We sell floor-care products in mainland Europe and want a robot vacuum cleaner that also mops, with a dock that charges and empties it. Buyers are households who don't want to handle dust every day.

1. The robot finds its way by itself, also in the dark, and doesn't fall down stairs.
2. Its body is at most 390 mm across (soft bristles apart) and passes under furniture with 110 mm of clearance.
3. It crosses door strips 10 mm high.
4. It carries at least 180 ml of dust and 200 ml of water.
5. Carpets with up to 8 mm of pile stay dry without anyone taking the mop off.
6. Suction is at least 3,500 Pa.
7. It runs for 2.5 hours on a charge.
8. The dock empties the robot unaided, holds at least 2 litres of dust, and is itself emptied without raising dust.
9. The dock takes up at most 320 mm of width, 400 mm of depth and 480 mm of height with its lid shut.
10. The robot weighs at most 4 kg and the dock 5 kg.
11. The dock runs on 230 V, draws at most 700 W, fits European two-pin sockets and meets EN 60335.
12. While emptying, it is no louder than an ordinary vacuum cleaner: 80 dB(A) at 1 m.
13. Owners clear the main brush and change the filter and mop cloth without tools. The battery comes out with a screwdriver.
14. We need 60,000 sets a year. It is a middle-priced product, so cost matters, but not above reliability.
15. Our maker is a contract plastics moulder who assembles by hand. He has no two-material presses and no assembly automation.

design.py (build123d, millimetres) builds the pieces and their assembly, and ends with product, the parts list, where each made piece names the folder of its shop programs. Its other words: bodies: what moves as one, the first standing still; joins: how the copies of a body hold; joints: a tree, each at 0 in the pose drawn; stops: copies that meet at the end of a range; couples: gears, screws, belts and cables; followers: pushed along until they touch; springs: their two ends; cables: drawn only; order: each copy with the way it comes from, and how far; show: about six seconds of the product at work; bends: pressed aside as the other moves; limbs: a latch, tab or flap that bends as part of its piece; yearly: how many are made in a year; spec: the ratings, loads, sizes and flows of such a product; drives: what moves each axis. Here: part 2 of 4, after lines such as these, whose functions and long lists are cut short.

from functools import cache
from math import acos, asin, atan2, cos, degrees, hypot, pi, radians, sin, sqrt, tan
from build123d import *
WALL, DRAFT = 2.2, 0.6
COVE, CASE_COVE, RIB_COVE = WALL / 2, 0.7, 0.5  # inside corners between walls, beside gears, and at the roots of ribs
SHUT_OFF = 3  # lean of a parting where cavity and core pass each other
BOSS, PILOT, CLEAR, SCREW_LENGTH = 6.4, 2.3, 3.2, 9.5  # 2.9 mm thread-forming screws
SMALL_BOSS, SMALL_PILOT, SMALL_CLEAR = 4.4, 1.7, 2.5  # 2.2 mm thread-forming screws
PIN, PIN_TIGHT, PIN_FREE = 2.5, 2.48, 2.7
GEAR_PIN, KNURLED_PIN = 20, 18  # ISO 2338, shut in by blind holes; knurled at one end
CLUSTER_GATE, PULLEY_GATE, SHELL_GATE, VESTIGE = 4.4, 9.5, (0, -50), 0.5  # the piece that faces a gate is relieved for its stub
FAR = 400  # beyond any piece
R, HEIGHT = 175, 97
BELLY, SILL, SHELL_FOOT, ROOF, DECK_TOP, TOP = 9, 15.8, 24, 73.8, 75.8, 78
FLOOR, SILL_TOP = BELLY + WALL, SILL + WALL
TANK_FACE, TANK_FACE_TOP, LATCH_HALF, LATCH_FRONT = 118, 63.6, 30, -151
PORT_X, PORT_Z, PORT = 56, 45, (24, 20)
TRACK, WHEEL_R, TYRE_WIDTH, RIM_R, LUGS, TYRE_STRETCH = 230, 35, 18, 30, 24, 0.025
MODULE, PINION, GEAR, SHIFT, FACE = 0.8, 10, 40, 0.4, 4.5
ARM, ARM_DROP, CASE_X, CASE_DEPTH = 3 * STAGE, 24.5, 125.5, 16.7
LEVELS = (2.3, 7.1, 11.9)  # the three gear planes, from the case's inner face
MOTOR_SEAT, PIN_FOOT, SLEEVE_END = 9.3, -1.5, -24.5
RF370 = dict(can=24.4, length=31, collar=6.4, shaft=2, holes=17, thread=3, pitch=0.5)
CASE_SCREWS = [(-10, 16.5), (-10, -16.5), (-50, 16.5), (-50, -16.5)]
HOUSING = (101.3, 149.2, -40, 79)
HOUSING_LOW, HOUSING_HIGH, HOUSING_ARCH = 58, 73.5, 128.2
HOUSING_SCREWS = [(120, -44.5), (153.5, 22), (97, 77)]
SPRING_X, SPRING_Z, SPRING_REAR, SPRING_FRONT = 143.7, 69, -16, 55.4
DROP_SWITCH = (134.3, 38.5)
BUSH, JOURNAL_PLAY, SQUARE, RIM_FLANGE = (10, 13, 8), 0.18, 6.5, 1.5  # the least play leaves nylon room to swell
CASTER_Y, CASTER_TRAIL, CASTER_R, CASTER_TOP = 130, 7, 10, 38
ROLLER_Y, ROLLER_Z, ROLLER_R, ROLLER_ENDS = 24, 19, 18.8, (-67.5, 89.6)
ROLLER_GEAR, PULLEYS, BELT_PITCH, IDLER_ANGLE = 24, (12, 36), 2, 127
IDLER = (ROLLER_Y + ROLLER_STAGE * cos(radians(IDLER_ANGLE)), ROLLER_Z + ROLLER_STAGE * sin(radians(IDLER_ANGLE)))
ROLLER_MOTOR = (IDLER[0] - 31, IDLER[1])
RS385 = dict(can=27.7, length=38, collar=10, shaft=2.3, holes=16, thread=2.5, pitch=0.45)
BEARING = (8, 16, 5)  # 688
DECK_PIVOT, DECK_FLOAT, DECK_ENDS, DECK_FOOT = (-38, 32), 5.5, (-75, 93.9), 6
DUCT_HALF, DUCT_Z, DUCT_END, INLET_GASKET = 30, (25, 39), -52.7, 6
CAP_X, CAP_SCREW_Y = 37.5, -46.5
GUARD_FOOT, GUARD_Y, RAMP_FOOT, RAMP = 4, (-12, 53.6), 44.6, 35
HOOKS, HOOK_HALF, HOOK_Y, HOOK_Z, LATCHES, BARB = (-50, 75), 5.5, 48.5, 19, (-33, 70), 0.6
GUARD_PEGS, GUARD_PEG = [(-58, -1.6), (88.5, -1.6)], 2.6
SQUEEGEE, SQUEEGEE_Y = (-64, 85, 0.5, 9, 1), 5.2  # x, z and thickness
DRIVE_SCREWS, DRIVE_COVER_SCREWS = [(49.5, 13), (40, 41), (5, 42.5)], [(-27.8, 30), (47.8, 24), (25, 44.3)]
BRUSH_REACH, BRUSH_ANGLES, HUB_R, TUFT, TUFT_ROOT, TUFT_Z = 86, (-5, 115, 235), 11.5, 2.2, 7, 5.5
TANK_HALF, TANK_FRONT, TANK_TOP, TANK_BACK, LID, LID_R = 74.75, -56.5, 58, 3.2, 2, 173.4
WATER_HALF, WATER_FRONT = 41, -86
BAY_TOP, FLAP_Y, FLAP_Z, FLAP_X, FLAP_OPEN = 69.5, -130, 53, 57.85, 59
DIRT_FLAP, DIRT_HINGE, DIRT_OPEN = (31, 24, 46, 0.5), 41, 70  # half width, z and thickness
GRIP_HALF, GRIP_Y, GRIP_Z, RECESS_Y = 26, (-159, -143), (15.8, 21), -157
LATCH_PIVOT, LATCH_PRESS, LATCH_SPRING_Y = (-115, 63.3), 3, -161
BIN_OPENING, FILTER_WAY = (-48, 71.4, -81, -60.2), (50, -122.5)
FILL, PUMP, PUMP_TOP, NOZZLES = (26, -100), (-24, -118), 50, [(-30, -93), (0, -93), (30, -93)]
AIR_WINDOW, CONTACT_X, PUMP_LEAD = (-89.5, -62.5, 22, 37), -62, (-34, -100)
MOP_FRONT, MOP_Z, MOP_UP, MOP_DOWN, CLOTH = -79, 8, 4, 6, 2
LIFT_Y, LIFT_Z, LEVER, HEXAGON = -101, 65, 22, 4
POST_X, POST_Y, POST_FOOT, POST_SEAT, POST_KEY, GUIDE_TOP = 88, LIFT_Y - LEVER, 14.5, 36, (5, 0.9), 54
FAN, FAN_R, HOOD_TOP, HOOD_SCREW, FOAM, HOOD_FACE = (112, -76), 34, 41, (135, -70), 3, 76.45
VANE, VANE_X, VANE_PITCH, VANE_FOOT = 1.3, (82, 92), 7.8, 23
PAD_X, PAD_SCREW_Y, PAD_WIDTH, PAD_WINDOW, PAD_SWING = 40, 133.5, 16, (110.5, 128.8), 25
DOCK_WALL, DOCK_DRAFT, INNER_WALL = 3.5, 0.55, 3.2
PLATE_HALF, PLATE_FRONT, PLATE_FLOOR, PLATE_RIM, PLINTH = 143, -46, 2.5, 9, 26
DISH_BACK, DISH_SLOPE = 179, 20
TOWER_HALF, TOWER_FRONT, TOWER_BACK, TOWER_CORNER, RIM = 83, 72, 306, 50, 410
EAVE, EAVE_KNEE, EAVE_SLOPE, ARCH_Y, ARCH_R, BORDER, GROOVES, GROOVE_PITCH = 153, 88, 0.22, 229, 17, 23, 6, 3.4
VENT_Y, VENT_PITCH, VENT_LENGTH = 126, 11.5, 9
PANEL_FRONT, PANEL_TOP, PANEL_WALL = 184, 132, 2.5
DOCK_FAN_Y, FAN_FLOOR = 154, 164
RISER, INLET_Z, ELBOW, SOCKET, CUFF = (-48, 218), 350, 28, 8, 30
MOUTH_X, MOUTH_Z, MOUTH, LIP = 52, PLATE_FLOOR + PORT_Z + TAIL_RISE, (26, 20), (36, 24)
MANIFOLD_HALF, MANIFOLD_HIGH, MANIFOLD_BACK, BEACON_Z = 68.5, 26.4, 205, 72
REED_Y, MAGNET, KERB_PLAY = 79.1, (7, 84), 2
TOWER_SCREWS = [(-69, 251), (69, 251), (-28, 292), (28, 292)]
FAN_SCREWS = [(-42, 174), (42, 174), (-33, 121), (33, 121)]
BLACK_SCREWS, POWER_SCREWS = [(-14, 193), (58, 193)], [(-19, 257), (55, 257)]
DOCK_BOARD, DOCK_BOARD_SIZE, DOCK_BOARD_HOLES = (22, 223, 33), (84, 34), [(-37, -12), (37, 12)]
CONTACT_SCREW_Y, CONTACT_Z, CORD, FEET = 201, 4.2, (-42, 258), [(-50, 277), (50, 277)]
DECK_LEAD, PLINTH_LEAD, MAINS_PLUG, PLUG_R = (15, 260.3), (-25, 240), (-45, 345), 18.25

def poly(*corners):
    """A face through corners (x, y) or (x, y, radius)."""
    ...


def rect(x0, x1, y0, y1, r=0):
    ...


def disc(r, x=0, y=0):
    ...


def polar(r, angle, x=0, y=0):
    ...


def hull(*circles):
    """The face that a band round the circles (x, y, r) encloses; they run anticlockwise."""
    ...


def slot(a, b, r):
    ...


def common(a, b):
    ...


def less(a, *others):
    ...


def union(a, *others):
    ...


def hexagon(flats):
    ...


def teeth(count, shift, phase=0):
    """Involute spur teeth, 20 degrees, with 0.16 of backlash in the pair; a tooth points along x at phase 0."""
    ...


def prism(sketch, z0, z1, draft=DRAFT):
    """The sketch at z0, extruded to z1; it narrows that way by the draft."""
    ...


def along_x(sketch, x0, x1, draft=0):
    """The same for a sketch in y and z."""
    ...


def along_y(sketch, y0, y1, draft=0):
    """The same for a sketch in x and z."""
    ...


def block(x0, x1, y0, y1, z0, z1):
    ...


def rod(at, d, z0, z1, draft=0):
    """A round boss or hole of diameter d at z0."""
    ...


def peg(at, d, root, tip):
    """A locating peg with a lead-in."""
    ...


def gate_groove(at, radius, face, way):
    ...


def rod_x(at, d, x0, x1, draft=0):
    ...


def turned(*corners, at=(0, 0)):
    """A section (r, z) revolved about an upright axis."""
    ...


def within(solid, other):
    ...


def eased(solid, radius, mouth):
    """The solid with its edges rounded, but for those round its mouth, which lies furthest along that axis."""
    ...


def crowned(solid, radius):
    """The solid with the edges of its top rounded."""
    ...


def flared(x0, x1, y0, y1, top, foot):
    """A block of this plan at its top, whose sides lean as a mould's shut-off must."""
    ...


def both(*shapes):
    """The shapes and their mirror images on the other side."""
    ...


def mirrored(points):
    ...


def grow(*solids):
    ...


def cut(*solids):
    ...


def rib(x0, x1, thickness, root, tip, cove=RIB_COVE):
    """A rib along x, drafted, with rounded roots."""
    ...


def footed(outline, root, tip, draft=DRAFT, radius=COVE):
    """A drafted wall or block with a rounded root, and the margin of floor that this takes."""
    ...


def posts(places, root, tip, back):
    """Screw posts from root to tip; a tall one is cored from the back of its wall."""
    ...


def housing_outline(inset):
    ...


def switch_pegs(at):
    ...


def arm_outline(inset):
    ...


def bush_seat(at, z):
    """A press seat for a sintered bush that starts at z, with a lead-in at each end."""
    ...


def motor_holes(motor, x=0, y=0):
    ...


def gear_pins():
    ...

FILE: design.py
@cache
def make_right_gear_case():
    with BuildPart() as case:
        grow(prism(arm_outline(0), CASE_DEPTH, 0))
        cut(eased(prism(arm_outline(1.8), CASE_DEPTH, 2), CASE_COVE, Axis.Z))
        # the motor's sleeve is the arm's inner journal
        grow(rod((0, 0), 29.2, 2, MOTOR_SEAT + 2, DRAFT), turned((0, 0), (15.1, 0), (14.9, SLEEVE_END + 3.1), (14.2, SLEEVE_END + 3.1), (14.15, SLEEVE_END), (0, SLEEVE_END)))
        cut(crowned(rod((0, 0), 25.5, SLEEVE_END, MOTOR_SEAT, 0.75), CASE_COVE), rod((0, 0), 6.6, MOTOR_SEAT, CASE_DEPTH), *(rod(p, CLEAR, MOTOR_SEAT, CASE_DEPTH) for p in motor_holes(RF370)))
        first, second, axle = gear_pins()
        grow(rod(first, 5.8, 2, LEVELS[1] - 0.2, 1), rod(axle, 17, 0, 2 - BUSH[2], 1), *(rod(p, SMALL_BOSS + 0.1, 2, CASE_DEPTH, DRAFT) for p in CASE_SCREWS))
        grow(*(rod(p, 5.6, 0, PIN_FOOT - 1.2, 1) for p in (first, second)))
        cut(*(rod(p, PIN_TIGHT, PIN_FOOT, CASE_DEPTH) for p in (first, second)), bush_seat(axle, 2 - BUSH[2]))
        cut(*(rod(p, SMALL_PILOT + 0.06, CASE_DEPTH, CASE_DEPTH - 7, 0.55) for p in CASE_SCREWS))
    return case.part


@cache
def make_right_gear_cover():
    with BuildPart() as cover:
        inner, outer, eye = CASE_DEPTH, CASE_DEPTH + 2, SPRING_Z - WHEEL_R
        grow(prism(arm_outline(0), inner, outer, 0))
        grow(prism(poly((-7, 12), (5, 12), (3.6, eye + 3.6, 3), (-3.6, eye + 3.6, 3)), inner, outer + 0.8, 0))  # the spring's horn
        grow(turned((0, outer), (6, outer), (5.95, outer + 2.3), (4, outer + 2.3), (3.97, outer + 5.2), (0, outer + 5.2)))  # outer journal
        first, second, axle = gear_pins()
        grow(rod(second, 5.6, inner, LEVELS[2] - 0.1, 1), rod(axle, 5.8, inner, LEVELS[1] - 0.1, 1))
        cut(rod((0, 0), 4.6, inner, outer + 3.4, 1), rod((0, eye), 2.4, inner, outer + 1))
        head = PIN_FOOT + GEAR_PIN
        grow(*(rod(p, 5.6, outer, head + 1.5, 1) for p in gear_pins()))
        cut(*(rod(p, PIN + 0.25, LEVELS[1], head + 0.3, 0.52) for p in (first, second)), rod(axle, PIN_TIGHT, LEVELS[0], head))
        cut(gate_groove(first, CLUSTER_GATE, inner, 1), *(rod(p, SMALL_CLEAR, inner, outer) for p in CASE_SCREWS))
    return cover.part


def housing_notches():
    """Where the housing straddles the cradles and closes over the arm's journals."""
    x0, x1 = HOUSING[:2]
    inner = poly((ARM - 15.26, SILL_TOP), (ARM + 15.26, SILL_TOP), (ARM + 13.62, WHEEL_R + 14.35, 14.3), (ARM - 13.62, WHEEL_R + 14.35, 14.3))
    outer = union(poly((ARM - 8, SILL_TOP), (ARM + 8, SILL_TOP), (ARM + 7.1, WHEEL_R), (ARM - 7.1, WHEEL_R)), disc(4.15, ARM, WHEEL_R))
    ends = prism(rect(x0 - 2, x1 + 2, -FAR, FAR), SILL_TOP, TOP, SHUT_OFF)
    return [*within(along_x(inner, x0 - 3, x0 + 4), ends), *within(along_x(outer, x1 - 4, x1 + 3), ends)]


@cache
def make_right_wheel_housing():
    with BuildPart() as housing:
        x0, x1, y0, y1 = HOUSING
        arch = lambda inset: rect(x0 + inset, HOUSING_ARCH - inset, y0 + inset, -y0 - inset, 5 - inset)
        grow(prism(housing_outline(0), SILL_TOP, HOUSING_LOW), prism(arch(0), SILL_TOP, HOUSING_HIGH))
        leant = (HOUSING_LOW - SILL_TOP) * tan(radians(DRAFT))
        grow(*within(footed(arch(leant), HOUSING_LOW, HOUSING_HIGH), prism(housing_outline(1.5), SILL_TOP, HOUSING_HIGH)))
        grow(*(prism(slot(p, (125, p[1] * 0.9), 4), SILL_TOP, SILL_TOP + WALL, 0) for p in HOUSING_SCREWS))
        cut(eased(prism(housing_outline(WALL), SILL_TOP, HOUSING_LOW - WALL), COVE, -Axis.Z), eased(prism(arch(WALL), SILL_TOP, HOUSING_HIGH - 1.5), COVE, -Axis.Z))
        cut(*housing_notches(), *(rod(p, CLEAR, SILL_TOP, SILL_TOP + WALL) for p in HOUSING_SCREWS))
        cut(block(SPRING_X - 2, SPRING_X + 1.9, 44.2, 64.8, HOUSING_LOW - WALL - COVE, HOUSING_LOW))  # the horn's slot: its rear end stops the drop
        grow(block(127.5, 145, 9, 11, WHEEL_R + 19, HOUSING_LOW - WALL))  # the arm's upper stop
        grow(prism(poly((138.5, SPRING_REAR - 8), (140.5, SPRING_REAR - 8), (140.5, SPRING_REAR - 2.4), (147.5, SPRING_REAR - 2.4), (147.5, SPRING_REAR + 0.1), (138.5, SPRING_REAR + 0.1)), HOUSING_LOW, SPRING_Z + 4))
        cut(prism(rect(SPRING_X - 0.8, SPRING_X + 0.8, SPRING_REAR - 3, SPRING_REAR + 1), SPRING_Z + 4, SPRING_Z, 2))
        x, y = DROP_SWITCH
        cut(block(x - 6.5, x, y - 2.7, y + 3.6, HOUSING_LOW, HOUSING_LOW + COVE))  # a flat seat for the drop switch
        grow(*(peg(p, 1.9, HOUSING_LOW, HOUSING_LOW + 4) for p in switch_pegs(DROP_SWITCH)))
    return housing.part


@cache
def make_left_gear_case():
    return mirror(make_right_gear_case(), Plane.XY)


@cache
def make_left_gear_cover():
    return mirror(make_right_gear_cover(), Plane.XY)


@cache
def make_left_wheel_housing():
    return mirror(make_right_wheel_housing(), Plane.YZ)


@cache
def make_motor_pinion():
    with BuildPart() as pinion:
        extrude(teeth(PINION, SHIFT), amount=FACE, dir=(0, 0, 1))
        cut(rod((0, 0), 1.98, 0, FACE))
    return pinion.part


def lighten(inner, outer):
    """Cores a gear from both faces, to a web in the middle."""
    cut(*(turned((inner, z), (outer, z), (outer - 0.2, z + way * 1.3), (inner + 0.2, z + way * 1.3)) for z, way in ((0, 1), (FACE, -1))))


@cache
def make_cluster_gear():
    with BuildPart() as gear:
        extrude(teeth(GEAR, -SHIFT, 0.5), amount=FACE, dir=(0, 0, 1))
        grow(prism(teeth(PINION, SHIFT), 0, LEVELS[0] - LEVELS[1], 0))
        lighten(5.4, 12.4)
        cut(rod((0, 0), PIN_FREE, -5, FACE))
    return gear.part


def drive_gear(count):
    """A gear on a journal for the sintered bush, ending in a square."""
    with BuildPart() as gear:
        extrude(teeth(count, -SHIFT, 0.5), amount=FACE, dir=(0, 0, 1))
        if count > 30:
            lighten(6.6, 12.4)
        else:
            cut(turned((3, FACE), (6.6, FACE), (6.4, 2), (3.2, 2)))
        shoulder = -BUSH[2] - 0.6
        grow(rod((0, 0), BUSH[0] - JOURNAL_PLAY, 0, shoulder, 0.52), prism(rect(-SQUARE / 2, SQUARE / 2, -SQUARE / 2, SQUARE / 2, 0.6), shoulder, shoulder - 7))
        cut(rod((0, 0), PIN_FREE + 0.1, FACE, -6, 0.52), rod((0, 0), PILOT, -6, shoulder - 7))
    return gear.part


@cache
def make_output_gear():
    return drive_gear(GEAR)


WHEEL_Z = TRACK / 2 - TYRE_WIDTH / 2 - CASE_X  # the tyre's inner face, in the arm's frame


def square_socket(z0, z1):
    return prism(rect(-SQUARE / 2 - 0.12, SQUARE / 2 + 0.12, -SQUARE / 2 - 0.12, SQUARE / 2 + 0.12, 0.5), z0, z1)


def rim_line(radius):
    """The tyre's seat, with a flange that keeps it from creeping toward the housing's wall."""
    return [(radius + RIM_FLANGE, 0), (radius + RIM_FLANGE - 0.02, RIM_FLANGE), (radius, RIM_FLANGE), (radius - 0.17, TYRE_WIDTH)]


@cache
def make_wheel():
    with BuildPart() as wheel:
        web, hub = 3.9, 13.2
        grow(turned((0, web), (RIM_R - 2, web, COVE), (RIM_R - 1.9, 0), *rim_line(RIM_R), (RIM_R - 1.8, TYRE_WIDTH), (RIM_R - 2, web + 2, COVE), (6.5, web + 2, COVE), (6.4, hub), (0, hub)))
        grow(*(Rot(0, 0, 60 * k) * rib(6, RIM_R - 1, 1.4, web + 2, hub - 2) for k in range(6)))
        cut(square_socket(hub, web + 2), rod((0, 0), CLEAR, web, web + 2))
    return wheel.part


@cache
def make_tyre():
    with BuildPart() as tyre:
        grow(rod((0, 0), 2 * WHEEL_R, 0, TYRE_WIDTH))
        cut(*(Rot(0, 0, (k + 0.5) * 360 / LUGS) * prism(poly((WHEEL_R - 2, -1.2), (WHEEL_R + 1, -2), (WHEEL_R + 1, 2), (WHEEL_R - 2, 1.2)), 0, TYRE_WIDTH, 0) for k in range(LUGS)))
        cut(turned((0, 0), *rim_line(RIM_R * (1 - TYRE_STRETCH)), (0, TYRE_WIDTH)))
    return tyre.part


def coil(outer, wire, length):
    # a tube; for a coil spring it is the room of its turns, without the hooks
    with BuildPart() as spring:
        Cylinder(outer / 2, length, align=(Align.CENTER, Align.CENTER, Align.MIN))
        Cylinder(outer / 2 - wire, length, align=(Align.CENTER, Align.CENTER, Align.MIN), mode=Mode.SUBTRACT)
    return spring.part


ARM_SPRING = dict(wire=0.8, outer=7, active_coils=40, free_length=50, fitted_length=SPRING_FRONT - SPRING_REAR, ends="hooks")
MOP_SPRING = dict(wire=0.6, outer=10, active_coils=10, free_length=40, fitted_length=POST_SEAT - POST_FOOT, ends="closed")
LATCH_SPRING = dict(wire=0.6, outer=7, active_coils=8, free_length=20, fitted_length=TOP - 2 - TANK_TOP - LID, ends="closed")


@cache
def make_arm_spring():
    return coil(ARM_SPRING["outer"], ARM_SPRING["wire"], ARM_SPRING["fitted_length"])


@cache
def make_mop_spring():
    return coil(MOP_SPRING["outer"], MOP_SPRING["wire"], MOP_SPRING["fitted_length"])


@cache
def make_latch_spring():
    return coil(LATCH_SPRING["outer"], LATCH_SPRING["wire"], LATCH_SPRING["fitted_length"])


@cache
def make_caster_fork():
    with BuildPart() as fork:
        grow(turned((0, 22), (18, 22, COVE), (18.1, 16), (20.1, 16), (19.9, 24.2, 3), (6, 24.2, COVE), (5.9, 27), (3.55, 27), (3.43, CASTER_TOP + 0.3), (0, CASTER_TOP + 0.3)))
        side = poly((-16, 22), (8, 22), (-CASTER_TRAIL + 3.5, 6, 3.4), (-CASTER_TRAIL - 4.5, 6, 3.4))
        grow(*both(*within(along_x(side, 4, 11), Pos(7.7, 0) * Rot(0, 0, 90) * rib(-30, 30, 2.6, 22, 5, COVE))))  # cheeks
        cut(rod((0, 0), 7, 22, 25, 1), rod((0, 0), PILOT, 25, CASTER_TOP + 1), rod_x((-CASTER_TRAIL, CASTER_R), PIN_TIGHT, -10, 10))
    return fork.part


@cache
def make_caster_roller():
    with BuildPart() as roller:
        half = [(3, 6.1), (3.1, 1.1), (6.9, 1.1), (7, 6.1), (8.8, 6.1, 0.8), (CASTER_R - 0.15, 2)]
        grow(turned((PIN_FREE / 2, 6.1), *half, (CASTER_R, 0), *((c[0], -c[1], *c[2:]) for c in half[::-1]), (PIN_FREE / 2, -6.1)))
    return roller.part


# ================================================================ brush deck and side brush
def tunnel(radius):
    """Section of the roller's tunnel, in y and z."""
    top = ROLLER_Z + radius
    return poly((ROLLER_Y - radius - 0.2, DECK_FOOT), (ROLLER_Y + radius + 0.2, DECK_FOOT), (ROLLER_Y + radius - 0.3, top, radius - 0.2), (ROLLER_Y - radius + 0.3, top, radius - 0.2))


def duct_bore():
    return along_y(rect(-DUCT_HALF, DUCT_HALF, *DUCT_Z, 2), DUCT_END, ROLLER_Y - 7, DRAFT)


def end_notch(inset=0):
    return poly((ROLLER_Y - 8.8 + inset, DECK_FOOT), (ROLLER_Y + 8.8 - inset, DECK_FOOT), (ROLLER_Y + 7.7 - inset, ROLLER_Z + 8 - inset, 7.9 - inset), (ROLLER_Y - 7.7 + inset, ROLLER_Z + 8 - inset, 7.9 - inset))


def ramp(y):
    """The height of the guard's underside in front, where a door strip lifts the deck."""
    return GUARD_FOOT + (y - RAMP_FOOT) * tan(radians(RAMP))


def under_ramp(rise):
    """All that lies under that slope, when it is raised by rise."""
    start = RAMP_FOOT - 4
    slope = along_x(poly((start, ramp(start) + rise), (62, ramp(start) + rise), (62, ramp(62) + rise)), -FAR, FAR)
    return within(slope, flared(DECK_ENDS[0] - 4, DECK_ENDS[1] + 4, 0, 59, 20, 0))[0]


def under_duct():
    """The room under the deck's duct, which the core of its mould fills."""
    return flared(-DUCT_HALF - 2.1, DUCT_HALF + 2.1, DUCT_END - 1, 3, DUCT_Z[0] - 2, DECK_FOOT)


@cache
def make_brush_deck():
    with BuildPart() as deck:
        left, right = DECK_ENDS
        hood = within(along_x(tunnel(23), left, right), prism(rect(left - 5, right, -FAR, FAR), DECK_FOOT, 50))[0]
        grow(hood)
        flange = poly((-0.5, DECK_FOOT), (53, DECK_FOOT), (52.5, 30, 6), (42, 46.5, 4), (0.3, 46.5, 4))
        grow(*within(along_x(flange, left, left + 5), prism(rect(left - 5, left + 5, -FAR, FAR), DECK_FOOT, 50)))
        fillet([edge for edge in deck.edges().filter_by_position(Axis.X, left + 4, left + 6) if hood.is_inside(edge @ 0.5)], CASE_COVE)
        grow(prism(rect(-DUCT_HALF - 2.1, DUCT_HALF + 2.1, DUCT_END - 5, ROLLER_Y - 4), DUCT_Z[0] - 2, DUCT_Z[1] + 2).cut(block(-40, 40, -60, DUCT_END, 0, 50)))
        fillet(deck.edges().filter_by(GeomType.ELLIPSE).filter_by_position(Axis.X, -DUCT_HALF - 3, DUCT_HALF + 3), COVE)
        grow(prism(less(rect(left, right, -4.5, 53), rect(*LATCHES, -9, 1)), DECK_FOOT, DECK_FOOT + 2, 0))
        grow(*both(rod_x(DECK_PIVOT, 5, DUCT_HALF + 1, CAP_X + 3), rod_x(DECK_PIVOT, 8, DUCT_HALF + 1, CAP_X - 3.5)))
        y, z = DECK_PIVOT  # the wall under the duct and the pivots' roots lean toward the core
        under = DUCT_Z[0] - 2
        grow(*within(along_x(poly((0.75, DECK_FOOT), (2.6, DECK_FOOT), (2.6, under + 1), (-1, under + 1), (-1, under), (0.55, under, COVE)), -FAR, FAR), under_duct()))
        grow(*both(prism(rect(DUCT_HALF + 1, CAP_X - 3.5, y - 4, y + 4), z, under)))
        grow(*(prism(rect(x - 6, x + 6, HOOK_Y - 3, HOOK_Y - 0.1), DECK_FOOT, HOOK_Z) for x in HOOKS))  # pads for the guard's hooks
        room = within(along_x(tunnel(21), left - 1, right), prism(rect(left - 5, right - 2.1, -FAR, FAR), DECK_FOOT, 50))[0]
        cut(room.fillet(COVE, room.faces().sort_by(Axis.X)[-1].edges().sort_by(Axis.Z)[1:]), duct_bore())
        cut(along_x(end_notch(), right - 4, right + 1), under_ramp(2.5))
        (near, (x, y)), r = GUARD_PEGS, GUARD_PEG / 2 + 0.1
        cut(*(prism(hole, DECK_FOOT, DECK_FOOT + 2, 0) for hole in (disc(r, *near), slot((x - 0.4, y), (x + 0.4, y), r))))
        cut(*(rod_x(p, SMALL_PILOT, left, left + 5.2) for p in DRIVE_SCREWS))
    return deck.part


def guard_hook(x):
    """A snap hook at the guard's front, and the window under its barb."""
    y, z, foot = HOOK_Y, HOOK_Z + 0.1, ramp(HOOK_Y) + 1
    side = poly((y + 0.15, foot), (y + 1.6, foot), (y + 1.2, z + 3), (y + 0.3, z + 3), (y - BARB - 0.2, z + 0.5), (y - BARB - 0.2, z), (y, z))
    return within(along_x(side, x - 6, x + 6), prism(rect(x - HOOK_HALF, x + HOOK_HALF, 0, FAR), DECK_FOOT, z + 4, SHUT_OFF))[0], prism(rect(x - 6, x + 6, y - 1.8, y + 0.3), GUARD_FOOT, z, 1)


def guard_latch(x, way):
    """A hairpin at the guard's rear. A finger presses its free leg that way, off the deck's flange."""
    z, top = DECK_FOOT + 2.1, 20
    outer = [(0.4, GUARD_FOOT), (0.3, z), (-BARB, z), (-BARB, z + 0.5), (0.3, z + 3), (0.5, top, 2.8), (6.3, top, 2.8), (6.6, DECK_FOOT)]
    inner = [(5, DECK_FOOT), (4.85, top - 1.4, 1.4), (1.9, top - 1.4, 1.4), (1.7, GUARD_FOOT)]
    side = along_y(poly(*((x + way * c[0], *c[1:]) for c in outer + inner)), GUARD_Y[0] - 1, 1)
    plan = rect(x - 9, x + 9, GUARD_Y[0], -0.6)
    return within(side, prism(plan, DECK_FOOT, top + 1, SHUT_OFF).fuse(prism(plan, DECK_FOOT, 0)))[0]


@cache
def make_brush_guard():
    """It snaps on the deck, and comes off when its two latches are pinched. Its rear edge lies under the belly and ends the deck's float."""
    with BuildPart() as guard:
        (rear, front), (x0, x1, _, top, _) = GUARD_Y, SQUEEGEE
        knee = RAMP_FOOT - 0.4 / tan(radians(RAMP))
        side = poly((rear, GUARD_FOOT), (RAMP_FOOT, GUARD_FOOT), (front, ramp(front)), (front, ramp(front) + 2.4), (knee, DECK_FOOT), (rear, DECK_FOOT))
        grow(*within(along_x(side, -FAR, FAR), prism(rect(*DECK_ENDS, rear, FAR, 3), 0, 20, 0)))
        cut(prism(rect(-68, 89, SQUEEGEE_Y, 41, 3), 0, DECK_FOOT, 0))
        grow(prism(rect(x0, x1, SQUEEGEE_Y - 2, SQUEEGEE_Y), DECK_FOOT, top, 0))  # the squeegee's rib
        grow(*(peg(p, GUARD_PEG, DECK_FOOT, DECK_FOOT + 2.8) for p in GUARD_PEGS))  # they keep the hooks and latches in mesh
        for hook, window in map(guard_hook, HOOKS):
            cut(window)
            grow(hook)
        for x, way in zip(LATCHES, (1, -1)):
            cut(prism(rect(*sorted((x - way * 14, x + way * 5)), rear - 1, 0.4), GUARD_FOOT, DECK_FOOT, 0))
            grow(guard_latch(x, way))
    return guard.part


def squeegee_outline():
    return rect(*SQUEEGEE[:4])


@cache
def make_squeegee():
    """The lip that dirt is swept against; it folds back over what is higher."""
    with BuildPart() as squeegee:
        extrude(squeegee_outline(), amount=SQUEEGEE[4], dir=(0, 0, 1))
    return squeegee.part


@cache
def make_pivot_cap():
    with BuildPart() as cap:
        y, z = DECK_PIVOT
        grow(prism(rect(-3.3, 3.3, CAP_SCREW_Y - 3.5, y + 4.8, 1), z, z + 2.2, 0), *within(rod_x(DECK_PIVOT, 9.2, -4, 4), prism(rect(-3.3, 3.3, -60, 0), z, z + 6, 1)))
        cut(rod_x(DECK_PIVOT, 5.25, -4, 4), rod((0, CAP_SCREW_Y), CLEAR, z, z + 3))
    return cap.part


def inlet_gasket_outline():
    z0, z1 = DUCT_Z
    return less(rect(-DUCT_HALF - 5, DUCT_HALF + 5, z0 - 5, z1 + 5, 3), rect(1 - DUCT_HALF, DUCT_HALF - 1, z0 + 1, z1 - 1, 2))


@cache
def make_inlet_gasket():
    """It is stuck to the tank; the duct's end sinks a third into it, and rocks there as the deck floats."""
    with BuildPart() as gasket:
        extrude(inlet_gasket_outline(), amount=INLET_GASKET, dir=(0, 0, 1))
    return gasket.part


# The roller's drive lies in a frame with x forward, y up and z to the right.
DRIVE_WALL, DRIVE_RIM, IDLER_FOOT = DECK_ENDS[0] - 2, DECK_ENDS[0] - 15.2, DECK_ENDS[0] - 17.5


def drive_outline(inset):
    i, front = inset, GUARD_Y[1]
    slope = [(RAMP_FOOT + (DECK_FOOT - GUARD_FOOT) / tan(radians(RAMP)) - i / 3, DECK_FOOT + i), (front - i, ramp(front) + i / 2)]
    return poly((-31 + i, 14.5 + i, 11 - i), (-6 + i / 2, 14.5 + i), (-1 + i / 2, DECK_FOOT + i, 2.5 - i), *slope, (front - i, 31 - i / 3, 6 - i), (43 - i / 2, 47.5 - i, 4 - i), (-31 + i, 47.5 - i, 11 - i))


@cache
def make_drive_case():
    with BuildPart() as case:
        face = DECK_ENDS[0]
        grow(prism(drive_outline(0), DRIVE_RIM, face))
        cut(crowned(prism(drive_outline(1.6), DRIVE_RIM, DRIVE_WALL), CASE_COVE))
        grow(rod((ROLLER_Y, ROLLER_Z), 17, face, DRIVE_WALL + BUSH[2], 1), *(rod(p, SMALL_BOSS + 0.1, DRIVE_WALL, DRIVE_RIM, DRAFT) for p in DRIVE_COVER_SCREWS))
        grow(rod(IDLER, 5.6, face, face + 3.8, 1))
        cut(bush_seat((ROLLER_Y, ROLLER_Z), DRIVE_WALL), rod(IDLER, PIN_TIGHT, DRIVE_WALL, IDLER_FOOT + GEAR_PIN), rod(ROLLER_MOTOR, 10.2, DRIVE_WALL, face))
        cut(*(rod(p, 2.9, DRIVE_WALL, face) for p in motor_holes(RS385, *ROLLER_MOTOR)), *(rod(p, SMALL_CLEAR, DRIVE_WALL, face) for p in DRIVE_SCREWS))
        cut(*(rod(p, SMALL_PILOT + 0.06, DRIVE_RIM, DRIVE_RIM + 7, 0.55) for p in DRIVE_COVER_SCREWS))
    return case.part


@cache
def make_drive_cover():
    with BuildPart() as cover:
        grow(prism(drive_outline(0), DRIVE_RIM, DRIVE_RIM - 1.8, 0), rod(IDLER, 5.6, DRIVE_RIM - 1.8, IDLER_FOOT - 1.5, 1))
        rib = slot(*(polar(r, IDLER_ANGLE + 180, ROLLER_Y, ROLLER_Z) for r in (1.6, 4.6)), 0.9)  # keeps the roller gear in its bush
        grow(prism(rib, DRIVE_RIM, DRIVE_WALL - FACE - 0.45))
        cut(gate_groove(IDLER, PULLEY_GATE, DRIVE_RIM, -1))
        cut(rod(IDLER, PIN + 0.06, DRIVE_RIM, IDLER_FOOT - 0.3), *(rod(p, SMALL_CLEAR, DRIVE_RIM, DRIVE_RIM - 2) for p in DRIVE_COVER_SCREWS))
    return cover.part


@cache
def make_roller_gear():
    return drive_gear(ROLLER_GEAR)


def pulley_radius(count):
    return count * BELT_PITCH / (2 * pi) - 0.25  # GT2: the pitch line lies 0.25 outside the teeth


@cache
def make_pulley_gear():
    with BuildPart() as gear:
        radius = pulley_radius(PULLEYS[1])
        extrude(teeth(PINION, SHIFT), amount=5, dir=(0, 0, 1))
        grow(rod((0, 0), 2 * radius, 5, 12.6))
        cut(*(rod(polar(radius - 0.2, k * 360 / PULLEYS[1]), 1.15, 5, 12.6) for k in range(PULLEYS[1])))
        cut(turned((3.4, 12.6), (8.4, 12.6), (8.3, 7.2), (3.5, 7.2)), rod((0, 0), PIN_FREE, 0, 12.6))
    return gear.part


def core_bores():
    """The bearing's seat with the long bore behind it, and the flared square that drives the roller and lets it tilt; z along its axis."""
    left, right = ROLLER_ENDS
    square = lambda half, z: Pos(0, 0, z) * rect(-half, half, -half, half, 0.5)
    socket = loft([square(4.25, left), square(3.6, left + 3.2), square(3.55, left + 6.8)], ruled=True, mode=Mode.PRIVATE).solids()[0]
    seat, shoulder = BEARING[1] / 2 - 0.05, right - BEARING[2]
    bore = turned((0, right), (seat + 0.3, right), (seat, right - 0.5), (seat, shoulder), (seat - 0.5, shoulder), (seat - 1.8, left + 10.4), (0, left + 10.4))
    return [bore, socket]


@cache
def make_roller_core():
    with BuildPart() as core:
        left, right = ROLLER_ENDS
        grow(turned((0, left), (7.4, left), (7.4, left + 7.6), (10, left + 8.8), (10, right), (0, right)))
        for turn in (0, 180):  # a groove for each blade
            for side in (1, -1):
                rib = poly((side * 0.7, 9), (side * 2, 9), (side * 1.9, 12.5), (side * 0.74, 12.5))
                grow(Rot(0, 0, turn) * prism(rib, left + 10, right - 2, 0))
        cut(*core_bores())
    return core.part


BLADE = (ROLLER_ENDS[1] - ROLLER_ENDS[0] - 13, ROLLER_R - 10, 1.5)


def blade_outline():
    return rect(0, BLADE[0], 0, BLADE[1])


@cache
def make_roller_blade():
    with BuildPart() as blade:
        extrude(blade_outline(), amount=BLADE[2], dir=(0, 0, 1))
    return blade.part


@cache
def make_end_block():
    """Sits in the notch of the deck's end wall; its spigot carries the roller's ball bearing, and its collar keeps hair off it."""
    with BuildPart() as end:
        face, axis = ROLLER_ENDS[1] + 0.3, (ROLLER_Y, ROLLER_Z)
        seat, shoulder, tip = BEARING[0] / 2 + 0.05, ROLLER_ENDS[1], ROLLER_ENDS[1] - BEARING[2]
        grow(prism(end_notch(0.12), face, DECK_ENDS[1], 1), rod(axis, 23.4, face, face + 1.2))
        grow(turned((10.4, face), (11.7, face), (11.6, face - 1.8), (10.5, face - 1.8), at=axis))
        grow(turned((0, face), (5, face), (5, shoulder), (seat, shoulder), (seat, tip + 0.5), (seat - 0.3, tip), (0, tip), at=axis))
        cut(rod(axis, 4.6, tip, DECK_ENDS[1] - 1.8, DRAFT))
    return end.part


def hub_blank():
    with BuildPart() as hub:
        grow(turned((0, 8.6), (HUB_R, 8.6), (HUB_R - 0.06, 3.6, 0.6), (4.6, 3.6), (4.5, 5.4), (0, 5.4)))
        grow(rod((0, 0), 9.6, 8.6, 12, 1))
        cut(turned((5.6, 8.6), (8.2, 8.6), (8.1, 7.4), (5.7, 7.4)))
        cut(prism(rect(-2.6, 2.6, -2.6, 2.6), 12, 7), rod((0, 0), SMALL_CLEAR, 5, 7))
    return hub.part


@cache
def make_brush_hub():
    with BuildPart() as hub:
        grow(hub_blank())
        drill = turned((0, TUFT_ROOT - 0.65), (TUFT / 2, TUFT_ROOT), (TUFT / 2, HUB_R + 1), (0, HUB_R + 1))
        cut(*(Rot(0, 0, 120 * k) * Pos(0, 0, TUFT_Z) * Rot(0, 90, 0) * drill for k in range(3)))
    return hub.part


# ================================================================ blower ducts
def hood_mouth():
    y0, y1, z0, z1 = AIR_WINDOW
    return prism(rect(TANK_HALF - 1, 81, y0 - 1.3, y1 + 1.3), SILL_TOP, z1 + 0.5, SHUT_OFF)


@cache
def make_fan_duct():
    """A hood on the chassis floor, from the tank's filter to the blower's eye."""
    with BuildPart() as duct:
        outline = lambda i: poly((HOOD_FACE + i, -93 + i), (131.5 - i, -93 + i, 14 - i), (131.5 - i, -59 - i, 4 - i), (HOOD_FACE + i, -59 - i))
        grow(prism(outline(0), SILL_TOP, HOOD_TOP), rod(HOOD_SCREW, BOSS, SILL_TOP, SILL_TOP + 9, DRAFT), prism(rect(130, 133, HOOD_SCREW[1] - 1, HOOD_SCREW[1] + 1), SILL_TOP, SILL_TOP + 8))
        cut(prism(outline(2), SILL_TOP, HOOD_TOP - 2), hood_mouth(), rod(FAN, 27, HOOD_TOP - 2, HOOD_TOP), rod(HOOD_SCREW, PILOT, SILL_TOP, SILL_TOP + 9))
        # vanes keep a finger from the impeller while the tank is out
        vane = footed(rect(*VANE_X, -VANE / 2, VANE / 2), HOOD_TOP - 2, VANE_FOOT, radius=RIB_COVE)
        grow(*(Pos(0, FAN[1] + k * VANE_PITCH) * vane for k in (-1, 0, 1)))
    return duct.part


SNOUT = (-62, -44.5, 45.5, 60)  # the blower's outlet, in y and z
EXHAUST_R = 167  # the duct ends short of the shell, so that the air spreads over the whole grille


@cache
def make_exhaust_duct():
    with BuildPart() as duct:
        y0, y1, z0, z1 = SNOUT
        outline = lambda grown: rect(y0 - grown, y1 + grown, z0 - grown, z1 + grown, 1 + grown)
        grow(along_x(outline(1.8), 146, 168, DRAFT))
        cut(along_x(outline(0.12), 146, 168, DRAFT), turned((EXHAUST_R, 0), (190, 0), (190, TOP), (EXHAUST_R, TOP)))
    return duct.part


def fan_seal_outline():
    return less(disc(20.5), disc(13.5))


@cache
def make_fan_seal():
    with BuildPart() as seal:
        extrude(fan_seal_outline(), amount=FOAM, dir=(0, 0, 1))
    return seal.part


def duct_gasket_outline():
    y0, y1, z0, z1 = AIR_WINDOW
    return less(rect(y0 - 3.3, y1 + 3.3, SILL_TOP + 0.2, HOOD_TOP - 0.2, 1), rect(y0 - 0.4, y1 + 0.4, z0 - 0.4, z1 + 0.4, 1))


@cache
def make_duct_gasket():
    with BuildPart() as gasket:
        extrude(duct_gasket_outline(), amount=FOAM, dir=(0, 0, 1))
    return gasket.part


# ================================================================ tank and mop
def tank_outline(inset, radius=R):
    return common(rect(-TANK_HALF + inset, TANK_HALF - inset, -FAR, TANK_FRONT - inset, 4 - inset), disc(radius - inset))


def water_outline(grown=0):
    return rect(-WATER_HALF - grown, WATER_HALF + grown, -FAR, WATER_FRONT + grown, 6 + grown)

def tank_windows():
    """The two ports, the dirt inlet and the air outlet."""
    w, h = PORT
    port = along_y(rect(PORT_X - w / 2, PORT_X + w / 2, PORT_Z - h / 2, PORT_Z + h / 2, 2), -R, -155, DRAFT)
    inlet = along_y(rect(1 - DUCT_HALF, DUCT_HALF - 1, DUCT_Z[0] + 1, DUCT_Z[1] - 1, 2), TANK_FRONT + 1, TANK_FRONT - 4, 1)
    return [*both(port), inlet, along_x(rect(*AIR_WINDOW, 2), TANK_HALF + 1, TANK_HALF - 4, 1)]


@cache
def make_tank():
    """Water lies in the middle; the dust chamber runs round it to the two ports. Its rear wall is thicker, to give the lid's weld a land."""
    with BuildPart() as tank:
        floor = SILL_TOP + 2
        grow(prism(tank_outline(0), TANK_TOP, SILL_TOP))
        fillet([edge for edge in tank.faces().sort_by(Axis.Z)[0].edges() if (edge @ 0.5).Y > RECESS_Y], COVE + 0.2)  # clear of the bay's corners
        wings = rect(-TANK_FACE, TANK_FACE, -FAR, -100)
        grow(*within(turned((172.3, TANK_TOP), (172.75, SILL), (R - 0.44, SILL), (R, TANK_TOP)), prism(wings, TANK_TOP, SILL)))
        fillet([edge for edge in tank.edges() if abs((p := edge @ 0.5).X) < TANK_HALF and 172.3 < hypot(p.X, p.Y) < 172.8], COVE)  # behind the wings
        grow(*within(turned((LID_R + 0.2, TANK_TOP), (R, TANK_TOP), (R - 0.1, TANK_FACE_TOP), (LID_R + 0.3, TANK_FACE_TOP)), prism(wings, TANK_TOP, TANK_FACE_TOP, 1)))
        cut(prism(rect(-LATCH_HALF - 0.6, LATCH_HALF + 0.6, -FAR, -160), TANK_FACE_TOP, TANK_TOP + LID, 1))
        cut(turned((R - 1.2, SILL), (R, SILL), (R, SILL + 2.4)))  # the bevel along the foot of its face
        skin = turned((R - 0.75, SILL), (R + 1, SILL), (R + 1, TANK_FACE_TOP), (R - 0.4, TANK_FACE_TOP), (R - 0.3, TANK_TOP))
        cut(*both(*within(skin, block(TANK_HALF + 0.3, TANK_HALF + 1.3, -FAR, 0, SILL, TOP))))  # the seam at the root of each wing
        recess = lambda grown: rect(-LATCH_HALF - grown, LATCH_HALF + grown, -FAR, RECESS_Y + grown, 3 + grown)
        water = prism(common(water_outline(), disc(R - TANK_BACK)), TANK_TOP, floor).cut(prism(recess(2), SILL, 34)).solids()[0]
        dust = prism(less(tank_outline(WALL, R - TANK_BACK + WALL), water_outline(WALL - 0.3)), TANK_TOP, floor)
        cut(eased(water, COVE, Axis.Z), eased(dust, COVE, Axis.Z), eased(prism(recess(0), SILL, 32), COVE, -Axis.Z))
        cut(*tank_windows())
        # ribs that hold the flap frames, the pump's seat and the nozzle holes
        grow(*both(*(prism(rect(x - 1.5, x + 1.5, y - 0.8, y + 0.8), floor, floor + 6) for x in (44, 71.8) for y in (FLAP_Y + 1.65, FLAP_Y + 5.55))))
        grow(turned((7.55, floor), (9.7, floor - 1), (9.7, floor), (9.1, floor, RIB_COVE), (9, floor + 5), (7.63, floor + 5), at=PUMP))
        cut(*(rod(p, 2.42, SILL_TOP, floor) for p in NOZZLES))
    return tank.part


def bin_outline(grown):
    """The opening of the dust chamber, with a bay through which the filter comes out."""
    (x0, x1, y0, y1), (x, y), g = BIN_OPENING, FILTER_WAY, grown
    return poly((x0 - g, y0 - g, 4 + g), (x - g, y0 - g, 4 - g), (x - g, y - g, 4 + g), (x1 + g, y - g, 4 + g), (x1 + g, y1 + g, 4 + g), (x0 - g, y1 + g, 4 + g))


@cache
def make_tank_lid():
    with BuildPart() as lid:
        top = TANK_TOP + LID
        grow(prism(tank_outline(0, LID_R), TANK_TOP, top, 0))
        lip = common(water_outline(-0.2), disc(R - TANK_BACK - 0.2))
        grow(prism(less(lip, common(water_outline(-1.5), disc(R - TANK_BACK - 1.5))), TANK_TOP, TANK_TOP - 2, 0))
        cut(prism(bin_outline(0), TANK_TOP, top, 0), rod(FILL, 16, TANK_TOP, top), rod(PUMP_LEAD, 2.6, TANK_TOP, top))  # the lead is potted in its hole
        cut(prism(rect(-28, -12, BIN_OPENING[2] - 7, BIN_OPENING[2] - 1, 2), top, top - 0.8, 10))  # for a fingernail under the cover
        grow(prism(rect(PUMP[0] - 5, PUMP[0] + 5, PUMP[1] - 5, PUMP[1] - 3.6), TANK_TOP, PUMP_TOP + 0.3))  # keeps the pump down
        y, z = LATCH_PIVOT
        lug = within(along_x(poly((y - 3.6, top), (y + 3.6, top), (y + 2.7, z + 2.8, 2.6), (y - 2.7, z + 2.8, 2.6)), 5, 10), prism(rect(6.4, 9, -FAR, 0), top, 70))
        grow(*both(*lug), rod((0, LATCH_SPRING_Y), 5.4, top, top + 2, 5))
        cut(rod_x(LATCH_PIVOT, PIN_TIGHT, -10, 10))
    return lid.part


@cache
def make_bin_cover():
    with BuildPart() as cover:
        top = TANK_TOP + LID
        grow(prism(bin_outline(2.5), top, top + 1.6, 0), prism(less(bin_outline(-2), bin_outline(-3.2)), top, top - FOAM, 0))
    return cover.part


def bin_seal_outline():
    return less(bin_outline(1), bin_outline(-2))


@cache
def make_bin_seal():
    """Squeezed by a third in the opening, it seals the cover and holds it."""
    with BuildPart() as seal:
        extrude(bin_seal_outline(), amount=FOAM, dir=(0, 0, 1))
    return seal.part


@cache
def make_fill_plug():
    with BuildPart() as plug:
        top = TANK_TOP + LID
        grow(turned((0.6, top), (6, top), (6.1, TANK_TOP - 2.5), (7.6, TANK_TOP - 2.5), (8.35, TANK_TOP - 1), (8.35, top), (10.5, top), (10.5, top + 1.8, 0.6), (0.6, top + 1.8)))
    return plug.part


@cache
def make_tank_latch():
    """Pressing the pad lowers the tooth from behind the shell's catch. Its dark tint passes the infrared of the tail eyes."""
    with BuildPart() as latch:
        outline = lambda i: common(rect(-LATCH_HALF + i, LATCH_HALF - i, -FAR, LATCH_FRONT - i, 6 - i), disc(R - i))
        arm, foot = 66.5, 63.2
        y, z = LATCH_PIVOT
        plan = rect(-LATCH_HALF, LATCH_HALF, -FAR, LATCH_FRONT, 6)
        skin = turned((0, foot), (R - 0.06, foot), (R, arm), (R - 0.2, TOP, 1.2), (0, TOP))
        grow(*within(skin, prism(plan, arm, TOP + 1, 1).fuse(prism(plan, arm, foot - 1, 1))))
        cut(eased(prism(outline(1.8), foot, TOP - 2, 1), COVE, -Axis.Z))
        # arm, tooth, cheeks and heel
        root = [(LATCH_FRONT, arm + 2, COVE), (LATCH_FRONT - 0.3, arm + 4), (LATCH_FRONT - 0.3, arm - 2), (LATCH_FRONT, arm, COVE)]
        grow(along_x(poly(*root, (y + 8, arm), (y + 8, arm + 2)), -12, 12))
        grow(along_x(poly((LATCH_FRONT + 2.8, arm + 2), (LATCH_FRONT + 8, arm + 2), (LATCH_FRONT + 3.6, 71.7), (LATCH_FRONT + 2.85, 71.7)), -10, 10))
        cheek = within(along_x(poly((y - 3.4, arm), (y - 2.6, z - 2.7, 2.5), (y + 2.6, z - 2.7, 2.5), (y + 3.4, arm)), 3, 7), prism(rect(3.6, 6, -FAR, 0), arm, 58))
        grow(*both(*cheek), prism(rect(-6, 6, y + 6, y + 8), arm, TANK_TOP + LID, 1), rod((0, LATCH_SPRING_Y), 5.4, TOP - 2, TOP - 4, 5))
        cut(rod_x(LATCH_PIVOT, PIN_FREE, -7, 7))
    return latch.part


# Flap and frame stand about the hinge. Both flaps swing outward, toward -y: the robot's blower draws them shut, and the dock's fan open.
@cache
def make_flap_frame():
    with BuildPart() as frame:
        low, high = SILL_TOP + 2 - FLAP_Z, TANK_TOP - 0.15 - FLAP_Z
        grow(along_y(less(poly((-14.2, low, COVE), (14.2, low, COVE), (14.55, high), (-14.55, high)), rect(-10, 10, -24, -6.5, 2)), 2.6, 4.6))
        lug = within(along_x(poly((2.6, -3.4), (2.6, 3.4), (-2.8, 2.7, 2.6), (-2.8, -2.7, 2.6)), 6, 10), along_y(rect(6.6, 9, -9, 9), 2.6, -4, DRAFT))
        grow(*both(*lug))
        cut(rod_x((0, 0), PIN_TIGHT, -10, 10))
    return frame.part


@cache
def make_flap():
    with BuildPart() as flap:
        grow(along_y(rect(-12, 12, -26, -4.2, 2), 1, 2.6))
        knuckle = union(disc(2.4), poly((-0.6, -2), (0, 0), (2.6, 0), (2.6, -6), (1, -6)), rect(-2.3, -0.8, 0, 3.5))  # its tail ends the swing
        grow(*both(*within(along_x(knuckle, 3, 7), along_y(rect(3.3, 6.3, -9, 9), 2.6, -3, DRAFT))))
        cut(rod_x((0, 0), PIN_FREE, -7, 7))
    return flap.part


def dirt_flap_outline():
    half, z0, z1, _ = DIRT_FLAP
    return rect(-half, half, z0, z1, 2)


@cache
def make_dirt_flap():
    """Stuck on along its top, it hangs over the dirt inlet until the air lifts it."""
    with BuildPart() as flap:
        extrude(dirt_flap_outline(), amount=DIRT_FLAP[3], dir=(0, 0, 1))
    return flap.part


@cache
def make_tank_grip():
    """The pale finger grip in the tank's recess. Its tongue lies under the tank's floor, and all of it above the lifted mop."""
    with BuildPart() as grip:
        (front, tongue), (foot, top) = GRIP_Y, GRIP_Z
        skin = lambda i, r: turned((0, foot), (171.7 - i, foot), (171.5 - i, top - i, r), (0, top - i))
        body = lambda i, r: within(skin(i, r), prism(rect(i - GRIP_HALF, GRIP_HALF - i, -200, front - i, 3 - i), foot, top + 1, 2))[0]
        grow(body(0, 1.8), prism(rect(4 - GRIP_HALF, GRIP_HALF - 4, front - 1, tongue), foot, SILL_TOP, 2))
        cut(body(1.8, 0))
        # two grooves run over it, with an oval pad between them
        cut(*both(block(7.4, 8.6, -200, front, SILL_TOP + 0.2, top + 1).cut(skin(0.6, 1.2))))
        grow(prism(slot((-2.5, -165.4), (2.5, -165.4), 3.6), top, top + 0.3, 30))
    return grip.part


def mop_outline(inset=0):
    return common(disc(R - 1 - inset), rect(-FAR, FAR, -FAR, MOP_FRONT - inset))


@cache
def make_mop_tray():
    with BuildPart() as tray:
        top = MOP_Z + 2
        grow(prism(mop_outline(), MOP_Z, top + 1.5, 1))
        cut(prism(mop_outline(2), top, top + 1.5, 0))
        # two lugs stand up at each corner
        wall = turned((171.8, top), (R - 1.05, top), (R - 1.2, 19.3), (171.95, 19.3))
        for start, end in ((-44, -36.2), (-35.2, -28.5)):
            grow(*both(*within(wall, prism(poly(polar(160, start), polar(185, start), polar(185, end), polar(160, end)), top, 20, 1))))
        # seats of the posts, and water slots
        grow(*both(rod((POST_X, POST_Y), 10.4, top, POST_FOOT, 1)))
        cut(*both(rod((POST_X, POST_Y), 6.4, MOP_Z, POST_FOOT - 2, 1), rod((POST_X, POST_Y), CLEAR, POST_FOOT - 2, POST_FOOT)))
        cut(*(prism(slot((x - 9, y), (x + 9, y), 2.5), MOP_Z, top, 0) for x, y in NOZZLES))
    return tray.part


def cloth_outline():
    return mop_outline(1)


@cache
def make_mop_cloth():
    with BuildPart() as cloth:
        extrude(cloth_outline(), amount=CLOTH, dir=(0, 0, 1))
    return cloth.part


@cache
def make_mop_post():
    with BuildPart() as post:
        head = LIFT_Z + 2.5
        grow(rod((0, 0), 7, POST_FOOT, head), prism(slot((-6, 0), (6, 0), 3.5), head, head + 2, 0))
        # two keys run in the guide: they keep the head over its lever, and hold the post while its screw is driven
        grow(block(-POST_KEY[0], POST_KEY[0], -POST_KEY[1], POST_KEY[1], POST_SEAT + MOP_DOWN + 0.5, head))
        cut(*post_bores())
    return post.part


def post_bores():
    return [rod((0, 0), PILOT, POST_FOOT, POST_FOOT + 14), rod((0, 0), 3.9, LIFT_Z + 4.5, POST_FOOT + 16, 0.55)]


@cache
def make_lift_lever():
    """z runs outward along the shaft; the hub is the shaft's journal."""
    with BuildPart() as lever:
        grow(prism(union(hull((0, 0, 5.2), (2.5 - LEVER, 0, 1.3)), disc(2.5, -LEVER)), 3.4, 6.4, 0), rod((0, 0), 9, 3.4, 0, DRAFT))
        cut(prism(Rot(0, 0, 30) * hexagon(HEXAGON - 0.04), 0, 6.4, 0))
    return lever.part


SHAFT_ENDS = (-97, 82)


@cache
def make_lift_shaft():
    with BuildPart() as shaft:
        grow(prism(Rot(0, 0, 30) * hexagon(HEXAGON), *SHAFT_ENDS, 0))
    return shaft.part


# ================================================================ dock
def tower_outline(inset):
    return rect(inset - TOWER_HALF, TOWER_HALF - inset, TOWER_FRONT + inset, TOWER_BACK - inset, TOWER_CORNER - inset)


def tower_body(inset, bottom=0):
    return prism(tower_outline(inset), RIM, bottom, DOCK_DRAFT)


def lean(z):
    """How far the tower's skin has come in at this height."""
    return (RIM - z) * tan(radians(DOCK_DRAFT))


def eave(y):
    return EAVE - EAVE_SLOPE * (y - TOWER_FRONT)


def arch(grown=0, bottom=-5):
    """Side view of the recess under the tower, or of a line that runs round it."""
    rise, back = grown * hypot(1, EAVE_SLOPE), ARCH_Y + grown
    return poly((40, bottom), (back + (120 - bottom) / 60, bottom), (back, eave(back) + rise, ARCH_R + grown), (EAVE_KNEE, eave(EAVE_KNEE) + rise), (40, eave(EAVE_KNEE) + rise))


def black_outline(inset):
    half = TOWER_HALF - lean(PANEL_TOP) - DOCK_WALL - 0.3
    return rect(inset - half, half - inset, PANEL_FRONT + inset, 300, 8 - inset)


def tower_recess():
    """The room for the robot's nose, and the notch for the plate's foot."""
    foot = poly((ARCH_Y, -5), (ARCH_Y + BORDER + 2.4, -5), (ARCH_Y + BORDER + 1.6, PLINTH), (ARCH_Y, PLINTH))
    return along_x(union(arch(), foot), -100, 100)


def arch_relief():
    """A bevel inside the arch's rear edge. The skin keeps its line, and the wall's inner edge leans back for the mould's parting."""
    y, z, _ = arch().edges().filter_by(GeomType.CIRCLE)[0].vertices().sort_by(Axis.Y)[0]
    foot, inside = PLINTH - 1, TOWER_HALF - DOCK_WALL - lean(PLINTH)
    back = y + (z - foot) * tan(radians(SHUT_OFF))
    flanks = poly(*mirrored([(inside + 2.9, back - 6)])[::-1], *mirrored([(inside - 0.1, back + 1)]))
    return within(along_x(poly((y, z), (y - 1, z), (y - 1, foot), (back, foot)), -100, 100), prism(flanks, foot, z + 1))[0]


def tower_vents():
    vents = []
    for row in range(GROOVES - 1):
        for column in range(4):
            y0 = VENT_Y + column * VENT_PITCH
            y1, low = y0 + VENT_LENGTH, ((row + 2) * GROOVE_PITCH - 0.5) * hypot(1, EAVE_SLOPE)
            vents.append(along_x(poly((y0, eave(y0) + low), (y1, eave(y1) + low), (y1, eave(y1) + low + 1.05), (y0, eave(y0) + low + 1.05)), 76, 82))
    return vents


def border_bevel():
    """The slope by which the sunk border rises to the tower's flank."""
    flank = Pos(TOWER_HALF, 0, RIM) * Rot(0, DOCK_DRAFT, 0) * Pos(0, 0, -RIM)
    return flank * loft([Plane.YZ.offset(x) * arch(BORDER + grown, -4) for x, grown in ((-0.8, -1.2), (0.2, 3.8))], ruled=True, mode=Mode.PRIVATE).solids()[0]


@cache
def make_tower():
    with BuildPart() as tower:
        grow(tower_body(0, 0.5))
        # the border is sunk, and six grooves run along it and round the arch
        cut(along_x(arch(BORDER), -100, 100).fuse(*both(border_bevel())).cut(tower_body(0.6, -6)))
        skin = block(-100, 100, 50, 280, 96, 200).cut(tower_body(1.2))
        lines = [less(arch(k * GROOVE_PITCH + 0.6), arch(k * GROOVE_PITCH - 0.6, -6)) for k in range(1, GROOVES + 1)]
        cut(*(s for line in lines for s in within(along_x(line, -100, 100), skin)))
        # hollow, with a soffit over the robot and a flange on the plinth
        soffit = along_x(arch(DOCK_WALL), -100, 100).cut(prism(black_outline(-0.35), PANEL_TOP, -6, DOCK_DRAFT))
        room, cove_r = tower_body(DOCK_WALL, PLINTH + DOCK_WALL), DOCK_WALL / 2
        over = within(room.cut(along_x(arch(DOCK_WALL), -100, 100)), block(-100, 100, 0, PANEL_FRONT - 1, 0, RIM))[0]
        floor = [edge for face in over.faces() if face.normal_at().Z < -0.9 for edge in face.edges()]
        cut(over.fillet(cove_r, [edge for edge in floor if floor.count(edge) == 1 and edge.center().Y < PANEL_FRONT - 2]))
        cut(*within(room.cut(*within(soffit, block(-100, 100, 0, PANEL_FRONT + 7, 0, 200))), block(-100, 100, PANEL_FRONT - 1, 243, 0, RIM)))
        cut(*within(eased(room, cove_r, Axis.Z), block(-100, 100, 243, FAR, 0, RIM)))
        cut(arch_relief())
        cut(tower_recess(), crowned(prism(tower_outline(lean(PLINTH) + DOCK_WALL - 0.3), 0, PLINTH, DRAFT), cove_r))
        cut(prism(union(rect(-62, 62, 200, 284, 24), rect(-75.6, 75.6, 200, 243)), PLINTH, PLINTH + DOCK_WALL, 0))
        cut(*both(*tower_vents()))
        # posts of the fan housing, bosses for the plate and the cord's notch
        posts(TOWER_SCREWS, PLINTH + DOCK_WALL, PLINTH + 9, PLINTH)
        for p in FAN_SCREWS:
            grow(rod(p, 7, eave(p[1]) + 1.5, FAN_FLOOR, DRAFT))
            cut(rod(p, PILOT, FAN_FLOOR, FAN_FLOOR - SCREW_LENGTH), rod(p, 3.9, eave(p[1]) - 2, FAN_FLOOR - SCREW_LENGTH, DRAFT))
        cut(cord_notch())
    return tower.part


def cord_notch():
    return along_y(poly((-4.4, -1), (4.4, -1), (3.8, 9, 3.6), (-3.8, 9, 3.6)), TOWER_BACK - 16, TOWER_BACK)


def plate_outline(inset):
    half, rear = PLATE_HALF - inset, ARCH_Y + 7 - inset
    return poly((-half, PLATE_FRONT + inset, 20), (half, PLATE_FRONT + inset, 20), (half, 160 - inset / 3, 25), (78 - inset / 2, rear), (inset / 2 - 78, rear), (-half, 160 - inset / 3, 25))


def plinth(inset):
    """The tower's foot: it flares toward the plate in front, and runs on inside the tower's skirt."""
    top, front, side, back = PLINTH - inset, PANEL_FRONT - 2.5 + inset, 78.4 - inset, ARCH_Y + 2
    flare = lambda half, y, z, tail: Pos(0, 0, z) * poly((-half, y), (half, y), (tail, back), (-tail, back))
    low, high = flare(113 - 2.2 * inset, front - 2, PLATE_RIM - inset - 0.1, side + 1), flare(side - 0.6, front, top, side - 0.6)
    shoulders = loft([low, high], ruled=True, mode=Mode.PRIVATE).solids()[0]
    foot = prism(rect(-side - 0.3, side + 0.3, back - 3, ARCH_Y + BORDER + 1.3 - inset), 0, top)
    rear = prism(common(tower_outline(lean(PLINTH) + DOCK_WALL + inset), rect(-FAR, FAR, back, FAR)), 0, top)
    return [eased(solid, 1.5, -Axis.Z) for solid in (shoulders, foot, rear)] if inset else [shoulders, foot, crowned(rear, 2)]


@cache
def make_floor_plate():
    with BuildPart() as plate:
        wall, track = INNER_WALL, (TRACK + TYRE_WIDTH) / 2
        dish = lambda grown: rect(-track - 2.7 - grown, track + 2.7 + grown, -FAR, DISH_BACK + grown, 24 + grown)
        grow(prism(plate_outline(0), 0, PLATE_RIM, 5))
        cut(prism(dish(0), PLATE_RIM, PLATE_FLOOR, DISH_SLOPE))
        heel = DISH_BACK - (PLATE_RIM - PLATE_FLOOR) * tan(radians(DISH_SLOPE))  # rounded between the wheel tracks
        section = poly((heel - 2, 2), (heel - 2, PLATE_FLOOR), (heel, PLATE_FLOOR, wall / 2), (DISH_BACK, PLATE_RIM), (DISH_BACK, 2))
        grow(along_x(section, 22 - track, track - 22))
        # the rim sinks toward the front, where the wheels run up a ramp
        cut(along_x(poly((PLATE_FRONT - 1, 0.9), (-16, 4.2), (102, 4.2), (122, PLATE_RIM), (122, 12), (PLATE_FRONT - 1, 12)), -FAR, FAR))
        grow(*plinth(0))
        # inner kerbs, which funnel the wheels into their tracks, and the contacts' tunnels
        x = track - TYRE_WIDTH - KERB_PLAY
        grow(*both(prism(poly((x - 8, -32), (x, -8, 10), (x, 22), (x - 2.2, 22), (x - 2.2, -7.6, 8), (x - 10.2, -31.4)), PLATE_FLOOR, PLATE_FLOOR + 3, 2)))
        grow(*both(footed(rect(PAD_X - 10.4, PAD_X + 10.4, 106, 181, 3), PLATE_FLOOR, 8, 5)))
        hollow = crowned(prism(common(plate_outline(wall), rect(-FAR, FAR, 104, FAR)), 0, PLATE_RIM - wall, 5), COVE)
        cut(hollow.cut(prism(dish(2.4), PLATE_RIM - wall + 1, -1, 5)).cut(along_x(poly((102, 4.2 - wall), (132, 11.4 - wall), (102, 12)), -FAR, FAR)), *plinth(wall))
        cut(*both(prism(rect(PAD_X - 8, PAD_X + 8, 108.5, 190, 1), 0, 5.8, 5), block(PAD_X - 7, PAD_X + 7, 110, 177, 5.8, 8)))
        # bosses, feet, the duct's saddle and the ways of the leads
        under = PLINTH - wall
        posts(mirrored([(PAD_X, CONTACT_SCREW_Y)]), under, CONTACT_Z, PLINTH)
        posts(POWER_SCREWS, under, PLINTH - 9, PLINTH)
        posts(dock_board_screws(), PLINTH, DOCK_BOARD[2], under)
        grow(*(rod(p, 12, under, 3, 1) for p in FEET), prism(rect(RISER[0] - 8, RISER[0] + 8, RISER[1] - 1, RISER[1] + 1), PLINTH, MOUTH_Z - MANIFOLD_HIGH / 2 + 0.2))
        cut(*(rod(p, 7.8, PLINTH, 5, 1) for p in FEET), *(rod(p, CLEAR, under, PLINTH) for p in TOWER_SCREWS + BLACK_SCREWS))
        cut(rod(CORD, 12, under, PLINTH), rod(PLINTH_LEAD, 7, under, PLINTH), cord_notch())
    return plate.part


def dock_board_screws():
    return [(DOCK_BOARD[0] + x, DOCK_BOARD[1] + y) for x, y in DOCK_BOARD_HOLES]


def mouth_outline(x, size, grown):
    w, h = size[0] / 2 + grown, size[1] / 2 + grown
    return rect(x - w, x + w, -h, h, 4 + grown)


def mouth_holes():
    return both(Pos(0, 0, MOUTH_Z) * along_y(mouth_outline(MOUTH_X, MOUTH, 0.05), PANEL_FRONT - 2, PANEL_FRONT + 5, DRAFT))


def beacon_window():
    return along_y(rect(-66, 66, BEACON_Z - 8, 100, 3), PANEL_FRONT - 2, PANEL_FRONT + 1.3, 5)


def black_ends():
    """All that lies before the ends of the panel's sides, which lean out of sight inside the tower."""
    return prism(rect(-FAR, FAR, 0, ARCH_Y + 9), PLINTH, PANEL_TOP, SHUT_OFF)
